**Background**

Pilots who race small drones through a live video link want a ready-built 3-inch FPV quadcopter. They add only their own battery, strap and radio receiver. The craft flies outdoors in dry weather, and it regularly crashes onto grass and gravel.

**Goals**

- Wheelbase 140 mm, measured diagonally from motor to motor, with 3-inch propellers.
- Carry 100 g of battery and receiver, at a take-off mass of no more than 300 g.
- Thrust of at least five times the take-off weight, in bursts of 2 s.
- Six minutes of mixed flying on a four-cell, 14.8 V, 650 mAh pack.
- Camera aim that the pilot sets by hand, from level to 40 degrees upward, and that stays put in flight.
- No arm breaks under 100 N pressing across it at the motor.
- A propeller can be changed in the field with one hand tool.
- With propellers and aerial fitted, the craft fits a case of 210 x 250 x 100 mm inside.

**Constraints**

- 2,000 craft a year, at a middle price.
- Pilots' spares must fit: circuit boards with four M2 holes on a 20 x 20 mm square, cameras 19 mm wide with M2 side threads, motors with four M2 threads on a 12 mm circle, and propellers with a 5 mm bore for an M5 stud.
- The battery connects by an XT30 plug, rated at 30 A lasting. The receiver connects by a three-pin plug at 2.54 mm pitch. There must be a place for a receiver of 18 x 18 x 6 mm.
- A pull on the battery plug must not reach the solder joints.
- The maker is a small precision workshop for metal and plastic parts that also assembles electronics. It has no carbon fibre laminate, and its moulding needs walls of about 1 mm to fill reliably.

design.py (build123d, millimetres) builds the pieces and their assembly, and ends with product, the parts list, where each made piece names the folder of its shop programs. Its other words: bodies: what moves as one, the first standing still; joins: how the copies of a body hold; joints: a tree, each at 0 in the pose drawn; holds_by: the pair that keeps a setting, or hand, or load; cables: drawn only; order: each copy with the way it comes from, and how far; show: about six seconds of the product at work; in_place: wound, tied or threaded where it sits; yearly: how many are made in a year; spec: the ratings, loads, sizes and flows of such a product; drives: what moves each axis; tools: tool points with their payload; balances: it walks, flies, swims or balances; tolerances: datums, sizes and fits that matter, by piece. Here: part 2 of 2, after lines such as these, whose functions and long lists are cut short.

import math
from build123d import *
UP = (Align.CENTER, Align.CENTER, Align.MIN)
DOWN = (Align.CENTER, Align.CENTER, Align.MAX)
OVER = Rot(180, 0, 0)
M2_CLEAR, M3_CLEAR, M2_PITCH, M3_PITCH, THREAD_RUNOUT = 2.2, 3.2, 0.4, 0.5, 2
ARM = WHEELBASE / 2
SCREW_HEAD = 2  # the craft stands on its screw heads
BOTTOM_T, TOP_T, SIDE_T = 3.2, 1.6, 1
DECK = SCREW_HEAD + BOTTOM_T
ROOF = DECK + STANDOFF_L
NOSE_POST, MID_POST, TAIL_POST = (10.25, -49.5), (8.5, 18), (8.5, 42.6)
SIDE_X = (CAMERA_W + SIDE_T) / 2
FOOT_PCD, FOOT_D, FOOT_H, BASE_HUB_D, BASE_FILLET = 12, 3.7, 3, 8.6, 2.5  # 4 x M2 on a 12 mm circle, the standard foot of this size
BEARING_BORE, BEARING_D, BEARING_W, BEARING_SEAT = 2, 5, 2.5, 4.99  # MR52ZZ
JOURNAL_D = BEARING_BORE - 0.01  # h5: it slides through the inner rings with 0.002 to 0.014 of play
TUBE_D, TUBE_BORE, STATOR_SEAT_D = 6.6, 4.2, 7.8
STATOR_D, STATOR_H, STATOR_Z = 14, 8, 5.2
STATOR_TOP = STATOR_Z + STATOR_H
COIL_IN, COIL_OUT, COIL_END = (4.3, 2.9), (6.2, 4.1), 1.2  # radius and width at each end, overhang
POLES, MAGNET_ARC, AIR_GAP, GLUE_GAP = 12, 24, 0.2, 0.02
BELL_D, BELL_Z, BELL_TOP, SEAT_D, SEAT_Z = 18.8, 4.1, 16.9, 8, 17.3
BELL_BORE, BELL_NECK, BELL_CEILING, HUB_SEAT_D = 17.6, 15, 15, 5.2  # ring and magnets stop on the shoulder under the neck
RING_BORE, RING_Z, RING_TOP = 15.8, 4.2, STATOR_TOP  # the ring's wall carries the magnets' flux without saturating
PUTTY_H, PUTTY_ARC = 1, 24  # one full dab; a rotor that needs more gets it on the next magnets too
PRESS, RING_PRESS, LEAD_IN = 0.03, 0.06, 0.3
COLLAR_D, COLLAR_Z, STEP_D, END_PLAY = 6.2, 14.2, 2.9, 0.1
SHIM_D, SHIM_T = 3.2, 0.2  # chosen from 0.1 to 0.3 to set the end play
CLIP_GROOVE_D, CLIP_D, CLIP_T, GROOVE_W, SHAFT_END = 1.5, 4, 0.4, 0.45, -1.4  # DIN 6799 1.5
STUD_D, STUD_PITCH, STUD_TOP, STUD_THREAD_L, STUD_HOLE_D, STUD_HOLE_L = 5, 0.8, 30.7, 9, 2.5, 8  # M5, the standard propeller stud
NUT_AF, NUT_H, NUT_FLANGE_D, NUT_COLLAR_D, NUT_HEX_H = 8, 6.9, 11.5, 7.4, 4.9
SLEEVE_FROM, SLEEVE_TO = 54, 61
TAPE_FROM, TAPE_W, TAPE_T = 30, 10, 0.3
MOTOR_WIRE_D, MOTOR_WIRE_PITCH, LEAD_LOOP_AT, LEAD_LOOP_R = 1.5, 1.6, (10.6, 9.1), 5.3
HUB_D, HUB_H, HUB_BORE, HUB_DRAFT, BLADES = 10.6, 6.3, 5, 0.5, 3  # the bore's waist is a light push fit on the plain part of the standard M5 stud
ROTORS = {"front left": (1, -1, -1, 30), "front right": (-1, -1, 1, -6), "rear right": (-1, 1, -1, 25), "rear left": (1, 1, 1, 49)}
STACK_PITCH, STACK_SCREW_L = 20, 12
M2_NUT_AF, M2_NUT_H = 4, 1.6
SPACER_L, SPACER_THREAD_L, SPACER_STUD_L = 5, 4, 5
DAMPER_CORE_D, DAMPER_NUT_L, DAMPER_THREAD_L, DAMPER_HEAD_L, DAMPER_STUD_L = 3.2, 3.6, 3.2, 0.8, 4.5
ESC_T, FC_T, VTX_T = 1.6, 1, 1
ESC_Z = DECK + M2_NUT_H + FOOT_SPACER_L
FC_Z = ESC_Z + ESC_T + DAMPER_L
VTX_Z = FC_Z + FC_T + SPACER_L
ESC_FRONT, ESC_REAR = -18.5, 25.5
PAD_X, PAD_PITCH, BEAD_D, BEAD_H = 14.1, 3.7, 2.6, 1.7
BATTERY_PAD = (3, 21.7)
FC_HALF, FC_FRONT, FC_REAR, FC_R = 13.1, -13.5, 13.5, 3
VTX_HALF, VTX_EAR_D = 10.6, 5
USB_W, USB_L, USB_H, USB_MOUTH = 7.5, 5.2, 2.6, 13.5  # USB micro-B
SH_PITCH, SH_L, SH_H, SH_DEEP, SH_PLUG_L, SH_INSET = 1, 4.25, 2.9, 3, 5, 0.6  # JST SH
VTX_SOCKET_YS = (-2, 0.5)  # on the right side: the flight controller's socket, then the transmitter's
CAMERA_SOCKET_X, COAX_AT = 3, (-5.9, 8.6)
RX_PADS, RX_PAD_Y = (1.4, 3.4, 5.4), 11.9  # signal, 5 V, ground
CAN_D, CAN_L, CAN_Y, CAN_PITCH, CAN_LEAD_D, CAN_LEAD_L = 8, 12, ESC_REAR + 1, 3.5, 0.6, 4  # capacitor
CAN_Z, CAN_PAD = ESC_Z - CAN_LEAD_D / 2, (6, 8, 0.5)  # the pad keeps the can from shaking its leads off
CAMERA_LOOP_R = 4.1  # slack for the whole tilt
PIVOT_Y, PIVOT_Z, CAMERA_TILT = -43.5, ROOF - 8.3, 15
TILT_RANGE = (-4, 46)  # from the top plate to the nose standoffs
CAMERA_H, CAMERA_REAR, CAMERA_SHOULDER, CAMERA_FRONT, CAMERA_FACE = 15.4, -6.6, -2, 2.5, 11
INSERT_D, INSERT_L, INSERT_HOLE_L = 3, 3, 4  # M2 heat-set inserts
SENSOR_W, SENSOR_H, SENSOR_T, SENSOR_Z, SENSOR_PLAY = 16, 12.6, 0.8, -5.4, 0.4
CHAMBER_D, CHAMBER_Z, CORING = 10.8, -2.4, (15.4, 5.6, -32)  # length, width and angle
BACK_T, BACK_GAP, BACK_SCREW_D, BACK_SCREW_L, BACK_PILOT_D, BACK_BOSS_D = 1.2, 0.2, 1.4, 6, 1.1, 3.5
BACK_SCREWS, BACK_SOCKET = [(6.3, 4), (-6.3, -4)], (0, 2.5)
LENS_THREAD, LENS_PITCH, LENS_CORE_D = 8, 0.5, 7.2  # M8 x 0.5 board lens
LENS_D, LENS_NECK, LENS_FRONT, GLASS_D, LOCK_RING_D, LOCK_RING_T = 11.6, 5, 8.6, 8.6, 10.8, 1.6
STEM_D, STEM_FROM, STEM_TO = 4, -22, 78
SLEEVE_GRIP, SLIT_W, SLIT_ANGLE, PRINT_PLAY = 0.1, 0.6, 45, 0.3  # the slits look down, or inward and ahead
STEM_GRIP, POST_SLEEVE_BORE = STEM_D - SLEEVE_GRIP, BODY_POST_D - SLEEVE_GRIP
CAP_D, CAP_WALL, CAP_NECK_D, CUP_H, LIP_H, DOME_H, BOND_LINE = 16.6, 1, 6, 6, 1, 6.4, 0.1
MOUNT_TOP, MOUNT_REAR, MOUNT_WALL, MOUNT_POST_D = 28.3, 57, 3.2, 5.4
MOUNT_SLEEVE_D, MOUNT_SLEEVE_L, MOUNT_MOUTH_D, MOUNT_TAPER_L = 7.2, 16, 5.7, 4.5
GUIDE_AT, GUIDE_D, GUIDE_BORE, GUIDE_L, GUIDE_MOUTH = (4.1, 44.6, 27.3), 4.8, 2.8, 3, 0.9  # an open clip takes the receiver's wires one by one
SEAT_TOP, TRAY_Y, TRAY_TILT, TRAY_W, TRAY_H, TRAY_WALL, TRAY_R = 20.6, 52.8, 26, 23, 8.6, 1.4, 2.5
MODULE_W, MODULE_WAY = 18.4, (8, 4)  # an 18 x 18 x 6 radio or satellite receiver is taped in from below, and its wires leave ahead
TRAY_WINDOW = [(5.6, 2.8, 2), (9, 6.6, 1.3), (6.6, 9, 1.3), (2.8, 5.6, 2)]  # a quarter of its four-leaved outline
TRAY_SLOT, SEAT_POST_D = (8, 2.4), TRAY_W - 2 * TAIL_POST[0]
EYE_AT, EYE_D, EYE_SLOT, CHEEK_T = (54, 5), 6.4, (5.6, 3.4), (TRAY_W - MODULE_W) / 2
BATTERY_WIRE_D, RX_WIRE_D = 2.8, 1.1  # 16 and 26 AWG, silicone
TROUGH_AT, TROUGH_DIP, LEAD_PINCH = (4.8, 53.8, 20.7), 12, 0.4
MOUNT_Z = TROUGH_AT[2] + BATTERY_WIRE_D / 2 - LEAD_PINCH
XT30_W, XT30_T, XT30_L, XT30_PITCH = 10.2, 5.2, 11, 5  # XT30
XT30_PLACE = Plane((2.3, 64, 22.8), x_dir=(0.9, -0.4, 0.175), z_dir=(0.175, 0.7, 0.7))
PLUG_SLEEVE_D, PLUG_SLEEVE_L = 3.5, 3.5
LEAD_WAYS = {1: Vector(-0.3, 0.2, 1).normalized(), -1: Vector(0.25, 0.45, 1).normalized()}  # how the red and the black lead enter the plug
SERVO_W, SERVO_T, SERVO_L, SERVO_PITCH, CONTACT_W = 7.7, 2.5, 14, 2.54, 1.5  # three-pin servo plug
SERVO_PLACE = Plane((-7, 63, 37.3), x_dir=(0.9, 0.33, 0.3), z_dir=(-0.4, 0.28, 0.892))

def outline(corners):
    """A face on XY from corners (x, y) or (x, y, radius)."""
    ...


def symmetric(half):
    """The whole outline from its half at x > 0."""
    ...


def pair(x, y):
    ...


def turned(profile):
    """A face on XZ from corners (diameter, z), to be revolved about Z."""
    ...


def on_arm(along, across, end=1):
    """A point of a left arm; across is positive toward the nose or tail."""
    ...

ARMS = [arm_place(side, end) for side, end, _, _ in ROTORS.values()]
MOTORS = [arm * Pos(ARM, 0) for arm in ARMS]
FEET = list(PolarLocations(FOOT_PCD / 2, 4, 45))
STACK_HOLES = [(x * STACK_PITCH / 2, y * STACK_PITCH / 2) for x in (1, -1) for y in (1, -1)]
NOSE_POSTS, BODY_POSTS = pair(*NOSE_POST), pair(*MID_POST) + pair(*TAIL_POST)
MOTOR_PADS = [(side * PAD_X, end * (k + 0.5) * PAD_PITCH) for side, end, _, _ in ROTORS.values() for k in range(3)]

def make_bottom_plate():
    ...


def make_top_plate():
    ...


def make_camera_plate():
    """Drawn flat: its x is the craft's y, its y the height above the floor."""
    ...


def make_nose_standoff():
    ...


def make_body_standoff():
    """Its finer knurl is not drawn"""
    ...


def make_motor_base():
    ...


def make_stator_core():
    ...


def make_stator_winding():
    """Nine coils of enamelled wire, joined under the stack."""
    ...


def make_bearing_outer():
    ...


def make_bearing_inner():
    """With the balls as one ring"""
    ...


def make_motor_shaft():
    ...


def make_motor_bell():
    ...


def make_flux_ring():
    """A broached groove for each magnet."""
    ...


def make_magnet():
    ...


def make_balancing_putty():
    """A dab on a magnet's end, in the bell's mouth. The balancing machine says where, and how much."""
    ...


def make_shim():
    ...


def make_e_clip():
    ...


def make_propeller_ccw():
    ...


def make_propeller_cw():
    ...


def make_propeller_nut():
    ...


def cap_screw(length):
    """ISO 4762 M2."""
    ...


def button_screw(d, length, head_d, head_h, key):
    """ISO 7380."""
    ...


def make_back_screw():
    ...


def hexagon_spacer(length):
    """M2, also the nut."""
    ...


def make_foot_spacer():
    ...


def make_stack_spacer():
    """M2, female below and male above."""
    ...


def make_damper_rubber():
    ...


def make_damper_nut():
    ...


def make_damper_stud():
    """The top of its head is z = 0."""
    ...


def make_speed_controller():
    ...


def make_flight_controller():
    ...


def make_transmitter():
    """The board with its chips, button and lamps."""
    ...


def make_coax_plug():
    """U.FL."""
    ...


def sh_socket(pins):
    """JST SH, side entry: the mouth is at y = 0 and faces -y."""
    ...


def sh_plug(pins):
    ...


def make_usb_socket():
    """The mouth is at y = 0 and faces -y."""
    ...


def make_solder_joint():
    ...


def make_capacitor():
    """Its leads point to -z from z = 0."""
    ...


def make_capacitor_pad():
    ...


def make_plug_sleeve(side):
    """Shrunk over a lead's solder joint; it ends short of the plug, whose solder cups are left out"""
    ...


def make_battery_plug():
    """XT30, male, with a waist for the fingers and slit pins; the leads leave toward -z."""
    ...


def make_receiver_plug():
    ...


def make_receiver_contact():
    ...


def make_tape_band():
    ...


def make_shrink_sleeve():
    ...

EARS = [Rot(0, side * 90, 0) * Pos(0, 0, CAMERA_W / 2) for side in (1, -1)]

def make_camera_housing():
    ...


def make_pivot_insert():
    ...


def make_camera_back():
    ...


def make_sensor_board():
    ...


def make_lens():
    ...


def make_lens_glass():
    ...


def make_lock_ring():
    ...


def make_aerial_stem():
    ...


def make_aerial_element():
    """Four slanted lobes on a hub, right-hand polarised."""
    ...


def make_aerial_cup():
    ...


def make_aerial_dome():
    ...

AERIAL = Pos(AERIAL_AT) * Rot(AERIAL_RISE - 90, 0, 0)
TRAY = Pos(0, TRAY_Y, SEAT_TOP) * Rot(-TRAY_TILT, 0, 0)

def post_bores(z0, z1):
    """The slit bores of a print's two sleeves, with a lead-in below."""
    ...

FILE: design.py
def make_aerial_mount():
    """Its sleeves stand on those of the module seat"""
    x, y = TAIL_POST
    with BuildPart() as mount:
        with BuildSketch(Plane.XY.offset(MOUNT_Z)):
            add(outline(symmetric([(x, y), (x, MOUNT_REAR, 4)])))
            add(outline(symmetric([(x - MOUNT_WALL, y), (x - MOUNT_WALL, MOUNT_REAR - MOUNT_WALL, 2.5)])), mode=Mode.SUBTRACT)
        extrude(amount=MOUNT_TOP - MOUNT_Z)
        with Locations([(*p, SEAT_TOP) for p in pair(x, y)]):
            Cylinder(MOUNT_POST_D / 2, ROOF - PRINT_PLAY - SEAT_TOP, align=UP)
        with Locations(Pos(GUIDE_AT) * Rot(90, 0, 0)):
            Cylinder(GUIDE_D / 2, GUIDE_L)
            Cylinder(GUIDE_BORE / 2, 3 * GUIDE_L, mode=Mode.SUBTRACT)
            Box(GUIDE_D, GUIDE_MOUTH, GUIDE_L, align=(Align.MAX, Align.CENTER, Align.CENTER), mode=Mode.SUBTRACT)
        add(post_bores(SEAT_TOP, ROOF), mode=Mode.SUBTRACT)
        sleeve = turned([(0, 0), (MOUNT_MOUTH_D, 0), (MOUNT_SLEEVE_D, -MOUNT_TAPER_L, 8), (MOUNT_SLEEVE_D, MOUNT_TAPER_L - MOUNT_SLEEVE_L, 8), (MOUNT_MOUTH_D, -MOUNT_SLEEVE_L), (0, -MOUNT_SLEEVE_L)])
        with Locations(AERIAL):
            add(revolve(sleeve, mode=Mode.PRIVATE))
            Cylinder(STEM_GRIP / 2, MOUNT_SLEEVE_L, align=DOWN, mode=Mode.SUBTRACT)
            Box(SLIT_W, MOUNT_SLEEVE_D, MOUNT_SLEEVE_L, align=(Align.CENTER, Align.MIN, Align.MAX), mode=Mode.SUBTRACT)
    return mount.part


def make_module_seat():
    """The tilted tray for a receiver, on two sleeves."""
    y, tray = TAIL_POST[1], Plane(TRAY * Pos(0, TRAY_W / 2))
    under = (TRAY * Pos(0, 2, -TRAY_H)).position
    with BuildPart() as seat:
        with BuildSketch(tray):
            add(outline(symmetric([(TRAY_W / 2, -TRAY_W / 2), (TRAY_W / 2, TRAY_W / 2, TRAY_R)])))
        extrude(amount=-TRAY_H)
        for x in (TRAY_W / 2 - CHEEK_T, -TRAY_W / 2):
            with BuildSketch(Plane.YZ.offset(x)):
                add(outline([(y, DECK), (y + 3.4, DECK), (y + 4, under.Z - 1, 2), (under.Y, under.Z), (TRAY_Y, SEAT_TOP), (y, SEAT_TOP)]))
                add(outline([(EYE_AT[0] + k * EYE_D / 2, z, *r) for k, z, *r in ((-1, 14), (-1, EYE_AT[1] - EYE_D / 2, 3), (1, EYE_AT[1] - EYE_D / 2, 3), (1, 14))]))
                with Locations((EYE_AT[0], EYE_AT[1] + (EYE_SLOT[0] - EYE_SLOT[1]) / 2)):
                    SlotOverall(*EYE_SLOT, rotation=90, mode=Mode.SUBTRACT)  # for a receiver's T aerial
            extrude(amount=CHEEK_T)
        with Locations([(*p, DECK) for p in pair(*TAIL_POST)]):
            Cylinder(SEAT_POST_D / 2, SEAT_TOP - DECK, align=UP)
        add(post_bores(DECK, SEAT_TOP), mode=Mode.SUBTRACT)
        with BuildSketch(tray.offset(-TRAY_WALL)):
            RectangleRounded(MODULE_W, MODULE_W, 0.5)
        extrude(amount=-2 * TRAY_H, mode=Mode.SUBTRACT)
        with BuildSketch(tray):
            add(outline([(*tuple(Vector(*c[:2]).rotate(Axis.Z, 90 * k))[:2], c[2]) for k in range(4) for c in TRAY_WINDOW]))
        extrude(amount=-TRAY_WALL, mode=Mode.SUBTRACT)
        with Locations(tray.location * Pos(0, 0.5, -TRAY_H / 2 + 0.5)):
            Box(TRAY_W, *TRAY_SLOT, mode=Mode.SUBTRACT)
        with Locations(tray.location * Pos(0, -TRAY_W / 2, -TRAY_H)):
            Box(MODULE_WAY[0], 3 * CHEEK_T, MODULE_WAY[1], align=UP, mode=Mode.SUBTRACT)
        with Locations([Pos(side * TROUGH_AT[0], *TROUGH_AT[1:]) * Rot(90 - TROUGH_DIP, 0, 0) for side in (1, -1)]):
            Cylinder(BATTERY_WIRE_D / 2, TRAY_H, mode=Mode.SUBTRACT)
        with Locations(AERIAL):
            Cylinder(MOUNT_SLEEVE_D / 2 + PRINT_PLAY, MOUNT_SLEEVE_L + PRINT_PLAY, align=DOWN, mode=Mode.SUBTRACT)  # room for the aerial's sleeve
    return seat.part


# Places
SPINS = [Pos(motor.position) * Rot(0, 0, angle) for motor, (_, _, _, angle) in zip(MOTORS, ROTORS.values())]
HANDS = [hand for _, _, hand, _ in ROTORS.values()]
BEARING_ZS = (0, STATOR_TOP - BEARING_W)
CAMERA = Pos(0, PIVOT_Y, PIVOT_Z) * Rot(90 - CAMERA_TILT, 0, 0)
ESC_TOP, FC_TOP, VTX_TOP = ESC_Z + ESC_T, FC_Z + FC_T, VTX_Z + VTX_T
SOCKETS_7 = [Pos(0, ESC_FRONT + SH_INSET, ESC_TOP), Pos(0, FC_FRONT + SH_INSET, FC_Z) * Rot(0, 180, 0)]
SOCKETS_4 = [Pos(x, y, z) * Rot(0, 0, -90) for x, y, z in zip((SH_INSET - FC_HALF, -VTX_HALF), VTX_SOCKET_YS, (FC_TOP, VTX_TOP))]
SOCKETS_3 = [Pos(CAMERA_SOCKET_X, FC_FRONT + SH_INSET, FC_TOP), CAMERA * Pos(BACK_SOCKET) * Pos(0, SH_H / 2, SENSOR_Z - SH_L) * Rot(90, 0, 0)]
COAX_PLUG = Pos(*COAX_AT, VTX_TOP)

if __name__ == "__main__":
    camera_plate, nose_standoff, body_standoff = make_camera_plate(), make_nose_standoff(), make_body_standoff()
    base, core, winding, outer, inner = make_motor_base(), make_stator_core(), make_stator_winding(), make_bearing_outer(), make_bearing_inner()
    shaft, bell, ring, magnet, shim, clip = make_motor_shaft(), make_motor_bell(), make_flux_ring(), make_magnet(), make_shim(), make_e_clip()
    ccw, cw, nut, tape, sleeve, bead = make_propeller_ccw(), make_propeller_cw(), make_propeller_nut(), make_tape_band(), make_shrink_sleeve(), make_solder_joint()
    m2x6, stack_screw, back_screw = cap_screw(6), cap_screw(STACK_SCREW_L), make_back_screw()
    nose_screw, top_screw, pivot_screw = button_screw(3, 8, 5.7, 1.65, 2), button_screw(2, 6, 3.7, 1.25, 1.3), button_screw(2, 4, 3.7, 1.25, 1.3)
    stack_nut, foot_spacer, spacer = hexagon_spacer(M2_NUT_H), make_foot_spacer(), make_stack_spacer()
    damper, damper_nut, damper_stud = make_damper_rubber(), make_damper_nut(), make_damper_stud()
    sockets, plugs, contact = {n: sh_socket(n) for n in (3, 4, 7)}, {n: sh_plug(n) for n in (3, 4, 7)}, make_receiver_contact()
    putty, insert = make_balancing_putty(), make_pivot_insert()
    assembly = Compound(children=[
        Pos(0, 0, SCREW_HEAD) * make_bottom_plate(),  # Bottom plate-1
        Pos(0, 0, ROOF) * make_top_plate(),  # Top plate-1
        *[Plane.YZ.offset(x - SIDE_T / 2).location * camera_plate for x in (SIDE_X, -SIDE_X)],  # Camera plate
        *[Pos(*p, DECK) * nose_standoff for p in NOSE_POSTS],  # Nose standoff
        *[Pos(*p, DECK) * body_standoff for p in BODY_POSTS],  # Body standoff
        *[Pos(*p, z) * turn * nose_screw for z, turn in ((SCREW_HEAD, OVER), (ROOF + TOP_T, Rot())) for p in NOSE_POSTS],  # Nose screw with thread lock
        *[Pos(*p, SCREW_HEAD) * OVER * m2x6 for p in BODY_POSTS],  # Bottom screw with thread lock
        *[Pos(*p, ROOF + TOP_T) * top_screw for p in BODY_POSTS],  # Top screw with thread lock
        *[motor * base for motor in MOTORS],  # Motor base
        *[motor * foot * Pos(0, 0, -BOTTOM_T) * OVER * m2x6 for motor in MOTORS for foot in FEET],  # Motor screw with thread lock
        *[motor * core for motor in MOTORS],  # Motor stator
        *[motor * winding for motor in MOTORS],  # Motor winding
        *[motor * Pos(0, 0, z) * outer for motor in MOTORS for z in BEARING_ZS],  # Bearing outer ring
        *[spin * Pos(0, 0, z) * inner for spin in SPINS for z in BEARING_ZS],  # Bearing inner ring
        *[spin * shaft for spin in SPINS],  # Motor shaft
        *[spin * Rot(0, 0, -12) * bell for spin in SPINS],  # Motor bell
        *[spin * ring for spin in SPINS],  # Rotor flux ring
        *[spin * pole * magnet for spin in SPINS for pole in PolarLocations(0, POLES)],  # Rotor magnet
        *[spin * Rot(0, 0, (MAGNET_ARC - PUTTY_ARC) / 2) * putty for spin in SPINS],  # Balancing putty
        *[spin * Pos(0, 0, -SHIM_T) * shim for spin in SPINS],  # Shaft shim
        *[spin * Pos(0, 0, -SHIM_T - CLIP_T) * clip for spin in SPINS],  # Shaft clip
        *[spin * Pos(0, 0, SEAT_Z) * cw for spin, hand in zip(SPINS, HANDS) if hand < 0],  # Propeller CW
        *[spin * Pos(0, 0, SEAT_Z) * ccw for spin, hand in zip(SPINS, HANDS) if hand > 0],  # Propeller CCW
        *[spin * Pos(0, 0, SEAT_Z + HUB_H) * Rot(0, 0, 20) * nut for spin in SPINS],  # Propeller nut
        *[arm * tape for arm in ARMS],  # Tape band
        *[arm * sleeve for arm in ARMS],  # Shrink sleeve
        *[Pos(*p, SCREW_HEAD) * OVER * stack_screw for p in STACK_HOLES],  # Stack screw
        *[Pos(*p, DECK) * stack_nut for p in STACK_HOLES],  # Stack foot nut with thread lock
        *[Pos(*p, VTX_TOP) * stack_nut for p in STACK_HOLES],  # Stack nut
        *[Pos(*p, DECK + M2_NUT_H) * foot_spacer for p in STACK_HOLES],  # Foot spacer
        *[Pos(*p, ESC_TOP) * damper for p in STACK_HOLES],  # Damper rubber
        *[Pos(*p, ESC_TOP) * damper_nut for p in STACK_HOLES],  # Damper nut
        *[Pos(*p, FC_Z) * damper_stud for p in STACK_HOLES],  # Damper stud
        *[Pos(*p, FC_TOP) * spacer for p in STACK_HOLES],  # Stack spacer
        Pos(0, 0, ESC_Z) * make_speed_controller(),  # Speed controller board-1
        Pos(0, 0, FC_Z) * make_flight_controller(),  # Flight controller board-1
        Pos(0, 0, VTX_Z) * make_transmitter(),  # Video transmitter-1
        *[Pos(*p, ESC_TOP) * bead for p in MOTOR_PADS + pair(*BATTERY_PAD)],  # Solder joint
        Pos(0, CAN_Y, CAN_Z) * Rot(-90, 0, 0) * make_capacitor(),  # Capacitor-1
        Pos(0, CAN_Y + CAN_PAD[1] / 2, DECK) * make_capacitor_pad(),  # Capacitor pad-1
        Pos(USB_MOUTH, 0, FC_TOP) * Rot(0, 0, 90) * make_usb_socket(),  # USB socket-1
        *[place * sockets[7] for place in SOCKETS_7],  # Seven-pin socket
        *[place * plugs[7] for place in SOCKETS_7],  # Seven-pin plug
        *[place * sockets[4] for place in SOCKETS_4],  # Four-pin socket
        *[place * plugs[4] for place in SOCKETS_4],  # Four-pin plug
        *[place * sockets[3] for place in SOCKETS_3],  # Three-pin socket
        *[place * plugs[3] for place in SOCKETS_3],  # Three-pin plug
        COAX_PLUG * make_coax_plug(),  # Coax plug-1
        XT30_PLACE.location * make_battery_plug(),  # Battery plug-1
        XT30_PLACE.location * Pos(XT30_PITCH / 2, 0) * make_plug_sleeve(1),  # Red plug sleeve-1
        XT30_PLACE.location * Pos(-XT30_PITCH / 2, 0) * make_plug_sleeve(-1),  # Black plug sleeve-1
        SERVO_PLACE.location * make_receiver_plug(),  # Receiver plug-1
        *[SERVO_PLACE.location * Pos(k * SERVO_PITCH, 0) * contact for k in (-1, 0, 1)],  # Receiver contact
        CAMERA * make_camera_housing(),  # Camera housing-1
        CAMERA * make_camera_back(),  # Camera back-1
        CAMERA * make_sensor_board(),  # Camera sensor board-1
        CAMERA * make_lens(),  # Lens barrel-1
        CAMERA * make_lens_glass(),  # Lens glass-1
        CAMERA * make_lock_ring(),  # Lens lock ring-1
        *[CAMERA * Pos(*p, CAMERA_REAR - BACK_T) * OVER * back_screw for p in BACK_SCREWS],  # Camera back screw
        *[CAMERA * ear * insert for ear in EARS],  # Camera pivot insert
        *[CAMERA * ear * Pos(0, 0, SIDE_T) * pivot_screw for ear in EARS],  # Camera pivot screw
        make_module_seat(),  # Module seat-1
        make_aerial_mount(),  # Aerial mount-1
        AERIAL * make_aerial_stem(),  # Aerial stem-1
        AERIAL * make_aerial_element(),  # Aerial element-1
        AERIAL * Pos(0, 0, STEM_TO) * make_aerial_cup(),  # Aerial cup-1
        AERIAL * Pos(0, 0, STEM_TO + CUP_H) * make_aerial_dome(),  # Aerial dome-1
    ])


def run(d, finish, *stations):
    """A lead through stations (point, direction) on the frame, or (point, direction, body)."""
    return {"d": d, "finish": finish, "through": [[s[2] if len(s) > 2 else "frame", list(s[0]), list(Vector(s[1]).normalized())] for s in stations]}


def station(place, point, direction, *body):
    return (place * Pos(point)).position, (place * Pos(direction)).position - place.position, *body


def bend(centre, start, turn, angles):
    """Stations on a circle; start is its radius at the angle 0, turn the way along it there."""
    r, u, v = Vector(start).length, Vector(start).normalized(), Vector(turn)
    return [(Vector(centre) + (u * math.cos(a) + v * math.sin(a)) * r, v * math.cos(a) - u * math.sin(a)) for a in map(math.radians, angles)]


def motor_lead(side, end, k):
    """From its pad round the inside of the stack post, along the arm and up to the winding."""
    lane, lift = [(1, 0), (-1, 0), (0, 1.4)][k]
    across, along, wire_z = lane * MOTOR_WIRE_PITCH, (*on_arm(1, 0), 0), DECK + MOTOR_WIRE_D / 2 + 0.1
    loop = bend((*LEAD_LOOP_AT, ESC_TOP + 2 + lift), (0, -LEAD_LOOP_R - across / 2, 0), (-1, 0, 0), range(0, 181, 45))
    tail = Edge.make_tangent_arc(loop[0][0], -loop[0][1], (PAD_X, (k + 0.5) * PAD_PITCH, ESC_TOP + 1))
    stations = [*[(tail @ t, -(tail % t)) for t in (1, 0.5)], *loop, ((16.7, 15.4 + 0.9 * across, 9.7 + 0.8 * lift), (1, 0.25, -1)),
                *[((*on_arm(u, across), wire_z + up), along) for u, up in ((TAPE_FROM - 0.3, 0), (TAPE_FROM + TAPE_W, 0), (SLEEVE_FROM, 0.2), (SLEEVE_TO - 0.8, 0.2))],
                ((*on_arm(ARM - COIL_IN[0] - 0.7, 0.9 * across), DECK + 3.3), (*on_arm(0.65, 0), 0.76))]
    return run(MOTOR_WIRE_D, BLACK_WIRE, *[[Vector(side * v.X, end * v.Y, v.Z) for v in map(Vector, s)] for s in stations])


def plug_end(place, pins, k, way, *body):
    """Where wire k leaves (way -1) or enters (way 1) a JST SH plug."""
    return station(place, ((k - (pins - 1) / 2) * SH_PITCH, SH_DEEP - SH_PLUG_L, SH_H / 2), (0, way, 0), *body)


def battery_lead(side, finish):
    """From its pad over the capacitor, between the rear standoffs, through its trough and over the tray."""
    x, y, z = TROUGH_AT
    sleeved = [station(XT30_PLACE.location, Vector(side * XT30_PITCH / 2, 0) - LEAD_WAYS[side] * along, LEAD_WAYS[side]) for along in (PLUG_SLEEVE_L, 0)]
    return run(BATTERY_WIRE_D, finish, ((side * BATTERY_PAD[0], BATTERY_PAD[1], ESC_TOP + BATTERY_WIRE_D / 2), (0, 1, 0.2)), ((side * 3.8, 30, 14.3), (0, 1, 0.1)),
               ((side * 3.9, TAIL_POST[1], 18.2), (side * 0.05, 1, 0.45)), ((side * x, y, z), Vector(BEHIND).rotate(Axis.X, -TROUGH_DIP)), *sleeved)


def transmitter_lead(k, finish):
    """A loop outside the right side of the stack."""
    start, end = plug_end(SOCKETS_4[0], 4, k, -1), plug_end(SOCKETS_4[1], 4, k, 1)
    rise = Vector(0, end[0].Y - start[0].Y, end[0].Z - start[0].Z) / 2
    return run(0.8, finish, *bend(start[0] + rise, -rise, (-1, 0, 0), range(0, 181, 45)), end)


def camera_lead(k, finish):
    """A slack loop toward the right side."""
    start, r, lane = plug_end(SOCKETS_3[0], 3, k, -1), CAMERA_LOOP_R, k - 1
    _, y, z = start[0]
    return run(0.8, finish, start, *bend((CAMERA_SOCKET_X - r, y, z), (r + lane, 0, 0), AHEAD, (45, 90)), *bend((-r, y - 2 * r, z), (0, r - lane, 0), (-1, 0, 0), range(0, 181, 45)),
               *bend((-r, y - 4 * r, z), (0, r + lane, 0), (1, 0, 0), (30,)), plug_end(SOCKETS_3[1], 3, k, 1, "camera"))


def receiver_lead(k, finish):
    """The three wires lie together through the clip of the aerial mount."""
    beside = Vector(0.58 * RX_WIRE_D, 0, 0).rotate(Axis.Y, 210 - 120 * k)
    return run(RX_WIRE_D, finish, ((RX_PADS[k], RX_PAD_Y, FC_TOP + 0.6), BEHIND), (beside + (4, 30, 23.5), (0.05, 1, 0.4)),
               (beside + GUIDE_AT - (0, GUIDE_L / 2, 0), BEHIND), (beside + GUIDE_AT + (-0.1, GUIDE_L / 2, 0), (-0.2, 1, 0.12)), station(SERVO_PLACE.location, ((k - 1) * SERVO_PITCH, 0, 0), (0, 0.55, 1)))


def copies(name, count, first=1):
    return [f"{name}-{k}" for k in range(first, first + count)]


def put(names, way=None, travel=None):
    step = {"put": [names] if isinstance(names, str) else names}
    return step | {"from": list(way), "travel": travel} if way is not None else step


def made(folder, material, finish):
    return {"folder": folder, "material": material, "finish": finish}


def bought(name, material, finish, grams, *threads):
    return {"bought": name, "material": material, "finish": finish, "grams": grams} | ({"threads": list(threads)} if threads else {})


def thread(male, d, pitch, start, end):
    return {"male": male, "d": d, "pitch": pitch, "from": list(start), "to": list(end)}


def propeller(n):
    hand = HANDS[n - 1]
    return f"Propeller {'CCW' if hand > 0 else 'CW'}-{HANDS[:n].count(hand)}"


def rotor_copies(n):
    return [*(f"{name}-{n}" for name in ("Motor shaft", "Motor bell", "Rotor flux ring", "Balancing putty", "Shaft shim", "Shaft clip", "Propeller nut")), propeller(n),
            *copies("Bearing inner ring", 2, 2 * n - 1), *copies("Rotor magnet", POLES, POLES * (n - 1) + 1)]


def motor_joins(n):
    return [[f"Motor bell-{n}", f"Motor shaft-{n}", "press"],  # with retaining compound, against the drag of the lock nut
            [f"Rotor flux ring-{n}", f"Motor bell-{n}", "press"], [f"Shaft clip-{n}", f"Motor shaft-{n}", "snap"],
            *[[m, f"Rotor flux ring-{n}", "glue"] for m in copies("Rotor magnet", POLES, POLES * (n - 1) + 1)],
            [f"Balancing putty-{n}", f"Rotor magnet-{POLES * (n - 1) + 1}", "glue"],
            *[[b, f"Motor base-{n}", "press"] for b in copies("Bearing outer ring", 2, 2 * n - 1)],
            [f"Motor stator-{n}", f"Motor base-{n}", "glue"], [f"Tape band-{n}", "Bottom plate-1", "glue"]]


def motor_steps(n):
    """Each rotor is spun on its journal once the magnets' glue has set, and balanced with putty to 0.015 g mm (grade G6.3)."""
    return [{"group": f"rotor {n}", "steps": [put(f"Motor shaft-{n}"), put(f"Motor bell-{n}", ABOVE, 20), put(f"Rotor flux ring-{n}", BELOW, 20),
                                              put(copies("Rotor magnet", POLES, POLES * (n - 1) + 1), BELOW, 16), put(f"Balancing putty-{n}", BELOW, 8)]},
            {"group": f"motor {n}", "steps": [
                put(f"Motor base-{n}"), put([f"Bearing outer ring-{2 * n - 1}", f"Bearing inner ring-{2 * n - 1}"], BELOW, 5), put([f"Bearing outer ring-{2 * n}", f"Bearing inner ring-{2 * n}"], ABOVE, 5),
                put([f"Motor stator-{n}", f"Motor winding-{n}"], ABOVE, 12), put(f"@rotor {n}", ABOVE, 18), put(f"Shaft shim-{n}", BELOW, 4),
                put(f"Shaft clip-{n}", -SPINS[n - 1].x_axis.direction, 10)]},
            put(f"@motor {n}", ABOVE, 10), put(copies("Motor screw with thread lock", 4, 4 * n - 3), BELOW, 10)]


ABOVE, BELOW, AHEAD, BEHIND = (0, 0, 1), (0, 0, -1), (0, -1, 0), (0, 1, 0)
SIGHT, STEM = CAMERA.z_axis.direction, AERIAL.z_axis.direction
DARK_GREY, GOLD, BLACK, WHITE, PALE_BLUE = "#3a3a38 plastic", "#d0a752 anodised", "black plastic", "#ece8dc plastic", "#b7d9ea plastic"
RED_WIRE, BLACK_WIRE, YELLOW_WIRE, WHITE_WIRE = "#d2402c plastic", "#1e1e1e plastic", "#e6cf38 plastic", "#e8e8e4 plastic"
STATOR = "wound stator 1408 of a brushless outrunner motor, 9 teeth, 3750 KV, 16.8 V 20 A, with leads"
BEARING = "ball bearing MR52ZZ 2 x 5 x 2.5, clearance MC4"
BOBBIN = "anti-vibration bobbin M2, 5 x 6.5, male-female, silicone of 30 Shore A"
LENS = "M8 board lens 2.1 mm"
HEAT_SHRINK = "heat-shrink sleeve 4 mm"
SERVO_PLUG = "three-pin servo plug, 2.54 mm"
ANTENNA = "bare 5.8 GHz RHCP cloverleaf antenna on a sleeved coaxial stem, 150 mm with its pigtail"
MOTOR_KV, PEAK_AMPS, LASTING_AMPS = 3750, 20, 10
LOADED_RPM, LOADED_AMPS = 40000, 15  # at full throttle with this propeller, on a 4S pack
TORQUE_PER_AMP = 60 / (2 * math.pi * MOTOR_KV)

product = {
    "name": "3-inch FPV quadcopter drone",
    "yearly": 2000,
    "pieces": {
        "Bottom plate": made("bottom_plate", "FR4", DARK_GREY),
        "Top plate": made("top_plate", "FR4", DARK_GREY),
        "Camera plate": made("camera_plate", "FR4", DARK_GREY),
        "Nose standoff": made("nose_standoff", "aluminium 6061-T6", "black anodised"),
        "Body standoff": made("body_standoff", "aluminium 6061-T6", "black anodised"),
        "Motor base": made("motor_base", "aluminium 6061-T6", GOLD),
        "Motor bell": made("motor_bell", "aluminium 6061-T6", GOLD),
        "Rotor flux ring": made("flux_ring", "free-cutting steel 11SMnPb30", "blackened steel"),
        "Motor shaft": made("motor_shaft", "stainless steel 420", "stainless steel")
        | {"threads": [thread(True, STUD_D, STUD_PITCH, (0, 0, STUD_TOP - STUD_THREAD_L), (0, 0, STUD_TOP))]},
        "Propeller CW": made("propeller_cw", "PC", "clear"),
        "Propeller CCW": made("propeller_ccw", "PC", "clear"),
        "Speed controller board": made("speed_controller", "FR4", BLACK),
        "Flight controller board": made("flight_controller", "FR4", BLACK),
        "Camera housing": made("camera_housing", "ABS", BLACK) | {"threads": [thread(False, LENS_THREAD, LENS_PITCH, (0, 0, CHAMBER_Z), (0, 0, CAMERA_FRONT))]},
        "Camera back": made("camera_back", "ABS", BLACK),
        "Aerial cup": made("aerial_cup", "ABS", PALE_BLUE),
        "Aerial dome": made("aerial_dome", "ABS", PALE_BLUE),
        "Aerial mount": made("aerial_mount", "PA12", BLACK),
        "Module seat": made("module_seat", "PA12", BLACK),
        "Motor stator": bought(STATOR, "electrical steel", "#3d4a2c paint", 4.1),
        "Motor winding": bought(STATOR, "copper", "copper", 2.1),
        "Rotor magnet": bought("neodymium arc magnet N52SH 8 x 3.2 x 0.7", "neodymium", "nickel", 0.13),
        "Balancing putty": bought("epoxy balancing compound", "epoxy", "#3a6fc0 plastic", 0.006),
        "Bearing outer ring": bought(BEARING, "bearing steel", "steel", 0.13),
        "Bearing inner ring": bought(BEARING, "bearing steel", "steel", 0.06),
        "Shaft shim": bought("brass shim washer 2 x 3.2 x 0.2", "brass", "brass", 0.01),
        "Shaft clip": {"bought": "DIN6799 1.5"},
        "Propeller nut": bought("flanged nylon-insert lock nut M5, DIN 6926", "steel", "nickel", 1.9, thread(False, STUD_D, STUD_PITCH, (0, 0, 0), (0, 0, NUT_H - 0.3))),
        "Nose screw with thread lock": {"bought": "ISO7380 M3x8", "finish": "#77736a steel"},
        "Top screw with thread lock": bought("button head socket screw M2 x 6", "steel", "#77736a steel", 0.2, thread(True, 2, 0.4, (0, 0, 0), (0, 0, -6))),
        "Camera pivot screw": bought("button head socket screw M2 x 4 with a nylon locking patch", "steel", "nickel", 0.16, thread(True, 2, 0.4, (0, 0, 0), (0, 0, -4))),
        "Bottom screw with thread lock": {"bought": "ISO4762 M2x6", "finish": "blackened steel"},
        "Motor screw with thread lock": {"bought": "ISO4762 M2x6", "finish": "blackened steel"},
        "Stack screw": {"bought": f"ISO4762 M2x{STACK_SCREW_L}", "finish": "blackened steel"},
        "Camera back screw": {"bought": f"TAPPING {BACK_SCREW_D}x{BACK_SCREW_L}"},
        "Camera pivot insert": {"bought": f"INSERT M2x{INSERT_L}"},
        "Stack foot nut with thread lock": {"bought": "ISO4032 M2", "finish": "blackened steel"},
        "Stack nut": bought("nylon hexagon nut M2", "PA6", BLACK, 0.02, thread(False, 2, 0.4, (0, 0, 0), (0, 0, M2_NUT_H))),
        "Stack spacer": bought("nylon hexagon standoff M2 x 5 + 5, male-female", "PA6", BLACK, 0.08, thread(False, 2, M2_PITCH, (0, 0, 0), (0, 0, SPACER_THREAD_L)),
                               thread(True, 2, M2_PITCH, (0, 0, SPACER_L), (0, 0, SPACER_L + SPACER_STUD_L))),
        "Foot spacer": bought("round spacer M2 x 3, bore 2.2, outside 4, nylon", "PA6", BLACK, 0.03),
        "Damper rubber": bought(BOBBIN, "silicone", "black rubber", 0.1),
        "Damper nut": bought(BOBBIN, "brass", "nickel", 0.16, thread(False, 2, M2_PITCH, (0, 0, 0), (0, 0, DAMPER_THREAD_L))),

        "Damper stud": bought(BOBBIN, "steel", "nickel", 0.14, thread(True, 2, M2_PITCH, (0, 0, 0), (0, 0, DAMPER_STUD_L))),
        "Tape band": bought("cloth adhesive tape, 10 mm wide", "fabric", "#2c2c2c fabric", 0.08),
        "Shrink sleeve": bought(HEAT_SHRINK, "polyolefin", "#2c2c2c rubber", 0.03),
        "Red plug sleeve": bought(HEAT_SHRINK, "polyolefin", "#d9707a rubber", 0.02),
        "Black plug sleeve": bought(HEAT_SHRINK, "polyolefin", "#2c2c2c rubber", 0.02),
        "Capacitor pad": bought("double-sided foam tape 6 x 8 x 0.5", "foam", "#2c2c2c rubber", 0.02),
        "Solder joint": bought("solder Sn96.5 Ag3 Cu0.5", "tin", "tin", 0.05),
        "Capacitor": bought("low-ESR electrolytic capacitor 220 uF 35 V, 8 x 12", "aluminium", "#23262e plastic", 1),
        "Video transmitter": bought("5.8 GHz video transmitter module, 25 to 200 mW, 5 V 2 W, 20 x 20 mounting", "FR4", BLACK, 2.6),
        "USB socket": bought("USB micro-B socket", "stainless steel", "stainless steel", 0.25),
        **{f"{word}-pin {part}": bought(f"JST SH {part}, {n} pins", "PA6", WHITE, 0.03 * n) for word, n in (("Three", 3), ("Four", 4), ("Seven", 7)) for part in ("socket", "plug")},
        "Coax plug": bought("U.FL plug", "brass", "brass", 0.05),
        "Battery plug": bought("XT30 plug, male, 30 A", "PA6", "#f0c030 plastic", 0.9),
        "Receiver plug": bought(SERVO_PLUG, "PA6", "#2a2a2e plastic", 0.2),
        "Receiver contact": bought(SERVO_PLUG, "brass", "tin", 0.07),
        "Camera sensor board": bought("1/3 inch CMOS camera module, 5 V 0.5 W", "FR4", "#1d5c40 plastic", 0.8),
        "Lens barrel": bought(LENS, "aluminium", "black anodised", 1.2, thread(True, LENS_THREAD, LENS_PITCH, (0, 0, CHAMBER_Z + 0.4), (0, 0, LENS_NECK))),
        "Lens glass": bought(LENS, "glass", "clear", 0.1),
        "Lens lock ring": bought("knurled lens lock ring M8 x 0.5", "aluminium", "black anodised", 0.15, thread(False, LENS_THREAD, LENS_PITCH, (0, 0, CAMERA_FRONT), (0, 0, CAMERA_FRONT + LOCK_RING_T))),
        "Aerial stem": bought(ANTENNA, "copper", "#1c1c1c plastic", 3.9),  # semi-rigid coaxial cable in a shrunk sleeve, drawn as one solid
        "Aerial element": bought(ANTENNA, "brass", "brass", 0.45),
    },
    "bodies": {
        "frame": ["Bottom plate-1"],
        **{f"{name} rotor": rotor_copies(n) for n, name in enumerate(ROTORS, 1)},
        "camera": ["Camera housing-1", "Camera back-1", "Camera sensor board-1", "Lens barrel-1", "Lens glass-1", "Lens lock ring-1", "Three-pin socket-2", "Three-pin plug-2",
                   *copies("Camera back screw", 2), *copies("Camera pivot insert", 2), *copies("Camera pivot screw", 2)],
    },
    "joins": [
        *[join for n in range(1, 5) for join in motor_joins(n)],
        *[[name, "Speed controller board-1", "solder"] for name in (*copies("Solder joint", 14), "Capacitor-1", "Seven-pin socket-1")],
        *[[name, "Flight controller board-1", "solder"] for name in ("USB socket-1", "Seven-pin socket-2", "Four-pin socket-1", "Three-pin socket-1")],
        ["Four-pin socket-2", "Video transmitter-1", "solder"], ["Three-pin socket-2", "Camera sensor board-1", "solder"],
        ["Coax plug-1", "Video transmitter-1", "press"],  # it clicks over the socket's rim
        *[[f"{word}-pin plug-{k}", f"{word}-pin socket-{k}", "press"] for word in ("Three", "Four", "Seven") for k in (1, 2)],  # held by friction locks, and pulled by hand
        ["Capacitor pad-1", "Bottom plate-1", "glue"], ["Capacitor pad-1", "Capacitor-1", "glue"],
        *[[name, post, "press"] for name in ("Module seat-1", "Aerial mount-1") for post in copies("Body standoff", 2, 3)], ["Aerial mount-1", "Aerial stem-1", "press"],  # the slit sleeves go on by hand
        ["Lens glass-1", "Lens barrel-1", "glue"], ["Aerial cup-1", "Aerial stem-1", "glue"], ["Aerial dome-1", "Aerial cup-1", "glue"],
    ],
    "joints": [
        *[{"name": name, "type": "hinge", "on": "frame", "moves": f"{name} rotor", "at": list(motor.position), "axis": [0, 0, 1]} for name, motor in zip(ROTORS, MOTORS)],
        {"name": "camera tilt", "type": "hinge", "on": "frame", "moves": "camera", "at": [0, PIVOT_Y, PIVOT_Z], "axis": [-1, 0, 0], "range": [tilt - CAMERA_TILT for tilt in TILT_RANGE],
         "holds_by": ["Camera pivot screw-1", "Camera plate-1"]},
    ],
    "drives": [{"joint": name, "by": [f"Motor stator-{n}", f"Rotor flux ring-{n}"], "rated": round(LASTING_AMPS * TORQUE_PER_AMP, 3), "peak": round(PEAK_AMPS * TORQUE_PER_AMP, 3),
                "speed": LOADED_RPM * 6} for n, name in enumerate(ROTORS, 1)],
    "tools": [{"on": "Top plate-1", "at": [0, 0, ROOF + TOP_T], "payload_kg": 0.1}],  # the pilot's battery and receiver
    "balances": True,
    # Supply rails
    #   Battery, 11.1 to 16.8 V: the pilot's 3S or 4S pack, XT30 plug, 16 AWG leads, speed controller with the capacitor across its pads. A hover takes about 4 A, full throttle 60 A.
    #     Leads and board bear the 40 A of four motors at their lasting rating. There is no fuse: a shunt on the speed controller measures the current, and the flight controller
    #     holds it to the plug's 30 A after a burst of 3 s. It also warns the pilot when the pack is low. The propellers' wash cools boards and leads.
    #   Battery, 1 A: speed controller to flight controller, in the seven-wire harness.
    #   5 V, 2 A: step-down converter on the flight controller, for camera, transmitter and receiver.
    #   3.3 V: a step-down converter on the speed controller for its four processors and the shunt's amplifier; a linear regulator on the flight controller for processor, inertial sensor and overlay chip.
    # Each motor has its own 20 A bridge on the speed controller, reached by three 20 AWG leads; the rotor's angle is read from the idle phase, and braking is electrical.
    # The seven-wire harness carries the four throttle signals and the current reading; the camera has three wires (5 V, ground, video), the transmitter four (5 V, ground, video, control) and the aerial's pigtail.
    # The receiver's lead carries signal, 5 V and ground. There is no stop button: disarming or loss of the radio link stops the motors, and the XT30 plug cuts the supply.
    "cables": [
        *[motor_lead(side, end, k) for side, end, _, _ in ROTORS.values() for k in range(3)],
        battery_lead(1, RED_WIRE), battery_lead(-1, BLACK_WIRE),
        *[run(0.8, finish, plug_end(SOCKETS_7[0], 7, k, -1), *bend((k - 3, -24, (ESC_TOP + FC_Z) / 2 + 0.4), (0, 0, -3.2), AHEAD, range(0, 181, 45)), plug_end(SOCKETS_7[1], 7, 6 - k, 1))
          for k, finish in enumerate((RED_WIRE, BLACK_WIRE, *[WHITE_WIRE] * 4, YELLOW_WIRE))],
        *[transmitter_lead(k, finish) for k, finish in enumerate((RED_WIRE, BLACK_WIRE, YELLOW_WIRE, WHITE_WIRE))],
        *[camera_lead(k, finish) for k, finish in enumerate((YELLOW_WIRE, BLACK_WIRE, RED_WIRE))],
        *[receiver_lead(k, finish) for k, finish in enumerate((YELLOW_WIRE, RED_WIRE, BLACK_WIRE))],
        run(1.1, BLACK_WIRE, station(COAX_PLUG, (0, 3.5, 1.3), BEHIND), ((-1, 39, 17.5), BEHIND), station(AERIAL, (0, 0, STEM_FROM), ABOVE)),
    ],
    # The leads have no steps. The motors' are soldered once the speed controller is seated, the battery's are laid into their troughs before the aerial mount goes on,
    # the receiver's wires are pressed into their clip from the side, and the aerial's pigtail and plug go through the mount ahead of the stem
    "order": [
        put("Bottom plate-1"),
        *[step for n in range(1, 5) for step in motor_steps(n)],
        *[put(f"Shrink sleeve-{n}", -arm.x_axis.direction, 10) for n, arm in enumerate(ARMS, 1)],
        put(copies("Stack screw", 4), BELOW, 15), put(copies("Stack foot nut with thread lock", 4), ABOVE, 12), put(copies("Foot spacer", 4), ABOVE, 12), put("Capacitor pad-1", ABOVE, 5),
        {"group": "speed controller", "steps": [put("Speed controller board-1"), put("Seven-pin socket-1", ABOVE, 5), put("Capacitor-1", BELOW, 10), put(copies("Solder joint", 14), ABOVE, 5)]},
        put("@speed controller", ABOVE, 25), put("Seven-pin plug-1", AHEAD, 5), *[put([f"Damper {part}-{n}" for part in ("rubber", "nut", "stud")], ABOVE, 10) for n in range(1, 5)],
        *[{"put": [f"Tape band-{n}"], "in_place": "wound"} for n in range(1, 5)],
        {"group": "flight controller", "steps": [put("Flight controller board-1"), put(["USB socket-1", "Three-pin socket-1", "Four-pin socket-1"], ABOVE, 5), put("Seven-pin socket-2", BELOW, 5)]},
        put("@flight controller", ABOVE, 15), put(["Seven-pin plug-2", "Three-pin plug-1"], AHEAD, 5), put(copies("Stack spacer", 4), ABOVE, 12),
        {"group": "transmitter", "steps": [put("Video transmitter-1"), put("Four-pin socket-2", ABOVE, 5)]},
        put("@transmitter", ABOVE, 8), put(copies("Stack nut", 4), ABOVE, 6), put(copies("Four-pin plug", 2), (-1, 0, 0), 5),
        put([*copies("Nose standoff", 2), *copies("Body standoff", 4)], ABOVE, 28), put([*copies("Nose screw with thread lock", 2), *copies("Bottom screw with thread lock", 4)], BELOW, 10),
        put("Module seat-1", ABOVE, 30), put(["Red plug sleeve-1", "Black plug sleeve-1"], XT30_PLACE.z_dir, 10), put("Battery plug-1", XT30_PLACE.z_dir, 10),
        put("Aerial mount-1", ABOVE, 12),
        {"group": "aerial", "steps": [put(["Aerial stem-1", "Aerial element-1"]), put("Aerial cup-1", -STEM, 110), put("Aerial dome-1", STEM, 10)]},
        {"group": "receiver plug", "steps": [put("Receiver plug-1"), put(copies("Receiver contact", 3), -SERVO_PLACE.z_dir, SERVO_L)]},
        put("@aerial", STEM, 26), put("Coax plug-1", ABOVE, 4), put("@receiver plug", ABOVE, 10),
        {"group": "sensor", "steps": [put("Camera sensor board-1"), put("Three-pin socket-2", -SIGHT, 5)]},
        {"group": "lens", "steps": [put(["Lens barrel-1", "Lens glass-1"]), put("Lens lock ring-1", -SIGHT, 8)]},
        {"group": "camera", "steps": [put("Camera housing-1"), put("Camera pivot insert-1", (1, 0, 0), 5), put("Camera pivot insert-2", (-1, 0, 0), 5),
                                      put("@sensor", -SIGHT, 6), put("Camera back-1", -SIGHT, 6), put(copies("Camera back screw", 2), -SIGHT, 7), put("@lens", SIGHT, 6),
                                      put("Three-pin plug-2", -SIGHT, 5), put("Camera plate-1", (1, 0, 0), 5), put("Camera plate-2", (-1, 0, 0), 5),
                                      put("Camera pivot screw-1", (1, 0, 0), 6), put("Camera pivot screw-2", (-1, 0, 0), 6)]},
        put("@camera", ABOVE, 32), put("Top plate-1", ABOVE, 10), put([*copies("Nose screw with thread lock", 2, 3), *copies("Top screw with thread lock", 4)], ABOVE, 10),
        put([propeller(n) for n in range(1, 5)], ABOVE, 16), put(copies("Propeller nut", 4), ABOVE, 10),
    ],
    "show": [
        {"move": {"camera tilt": 20}, "seconds": 0.8},
        {"move": {name: hand * 360 for name, hand in zip(ROTORS, HANDS)}, "seconds": 1.2, "steady": True},
        {"move": {name: hand * 5 * 360 for name, hand in zip(ROTORS, HANDS)}, "seconds": 2, "steady": True},
        {"move": {name: hand * (10 + end) * 360 for name, (_, end, hand, _) in ROTORS.items()}, "seconds": 2, "steady": True},
        {"move": {"camera tilt": 0}, "seconds": 0.6},
    ],
    "tolerances": {
        "Motor base": {"datums": [[FOOT_PCD / 4, FOOT_PCD / 4 + 1, 0], [BEARING_SEAT / 2, 0, BEARING_W / 2]],
                       "features": [{"at": [BEARING_SEAT / 2, 0, z + BEARING_W / 2], "size": "JS6"} for z in BEARING_ZS] + [{"at": [TUBE_D / 2, 0, STATOR_Z + STATOR_H / 2], "size": "h8"}]},
        "Motor bell": {"datums": [[COLLAR_D / 2, 0, BELL_CEILING], [HUB_SEAT_D / 2, 0, BELL_CEILING + 1]],
                       "features": [{"at": [HUB_SEAT_D / 2, 0, BELL_CEILING + 1], "size": "H6"}, {"at": [BELL_BORE / 2, 0, (RING_Z + RING_TOP) / 2], "size": "H6", "position": 0.03}]},
        "Rotor flux ring": {"features": [{"at": [(BELL_BORE + RING_PRESS) / 2, 0, (RING_Z + RING_TOP) / 2], "size": "h7"}]},
        "Motor shaft": {"features": [{"at": [JOURNAL_D / 2, 0, STATOR_TOP / 2], "size": "h5"}, {"at": [(HUB_SEAT_D + PRESS) / 2, 0, BELL_CEILING + 1], "size": "h5"}]},
    },
    "spec": {"grams": 156, "volts": 14.8, "run_hours": 0.1, "mates": [["Bottom plate-1", "holes 20"]]},
}
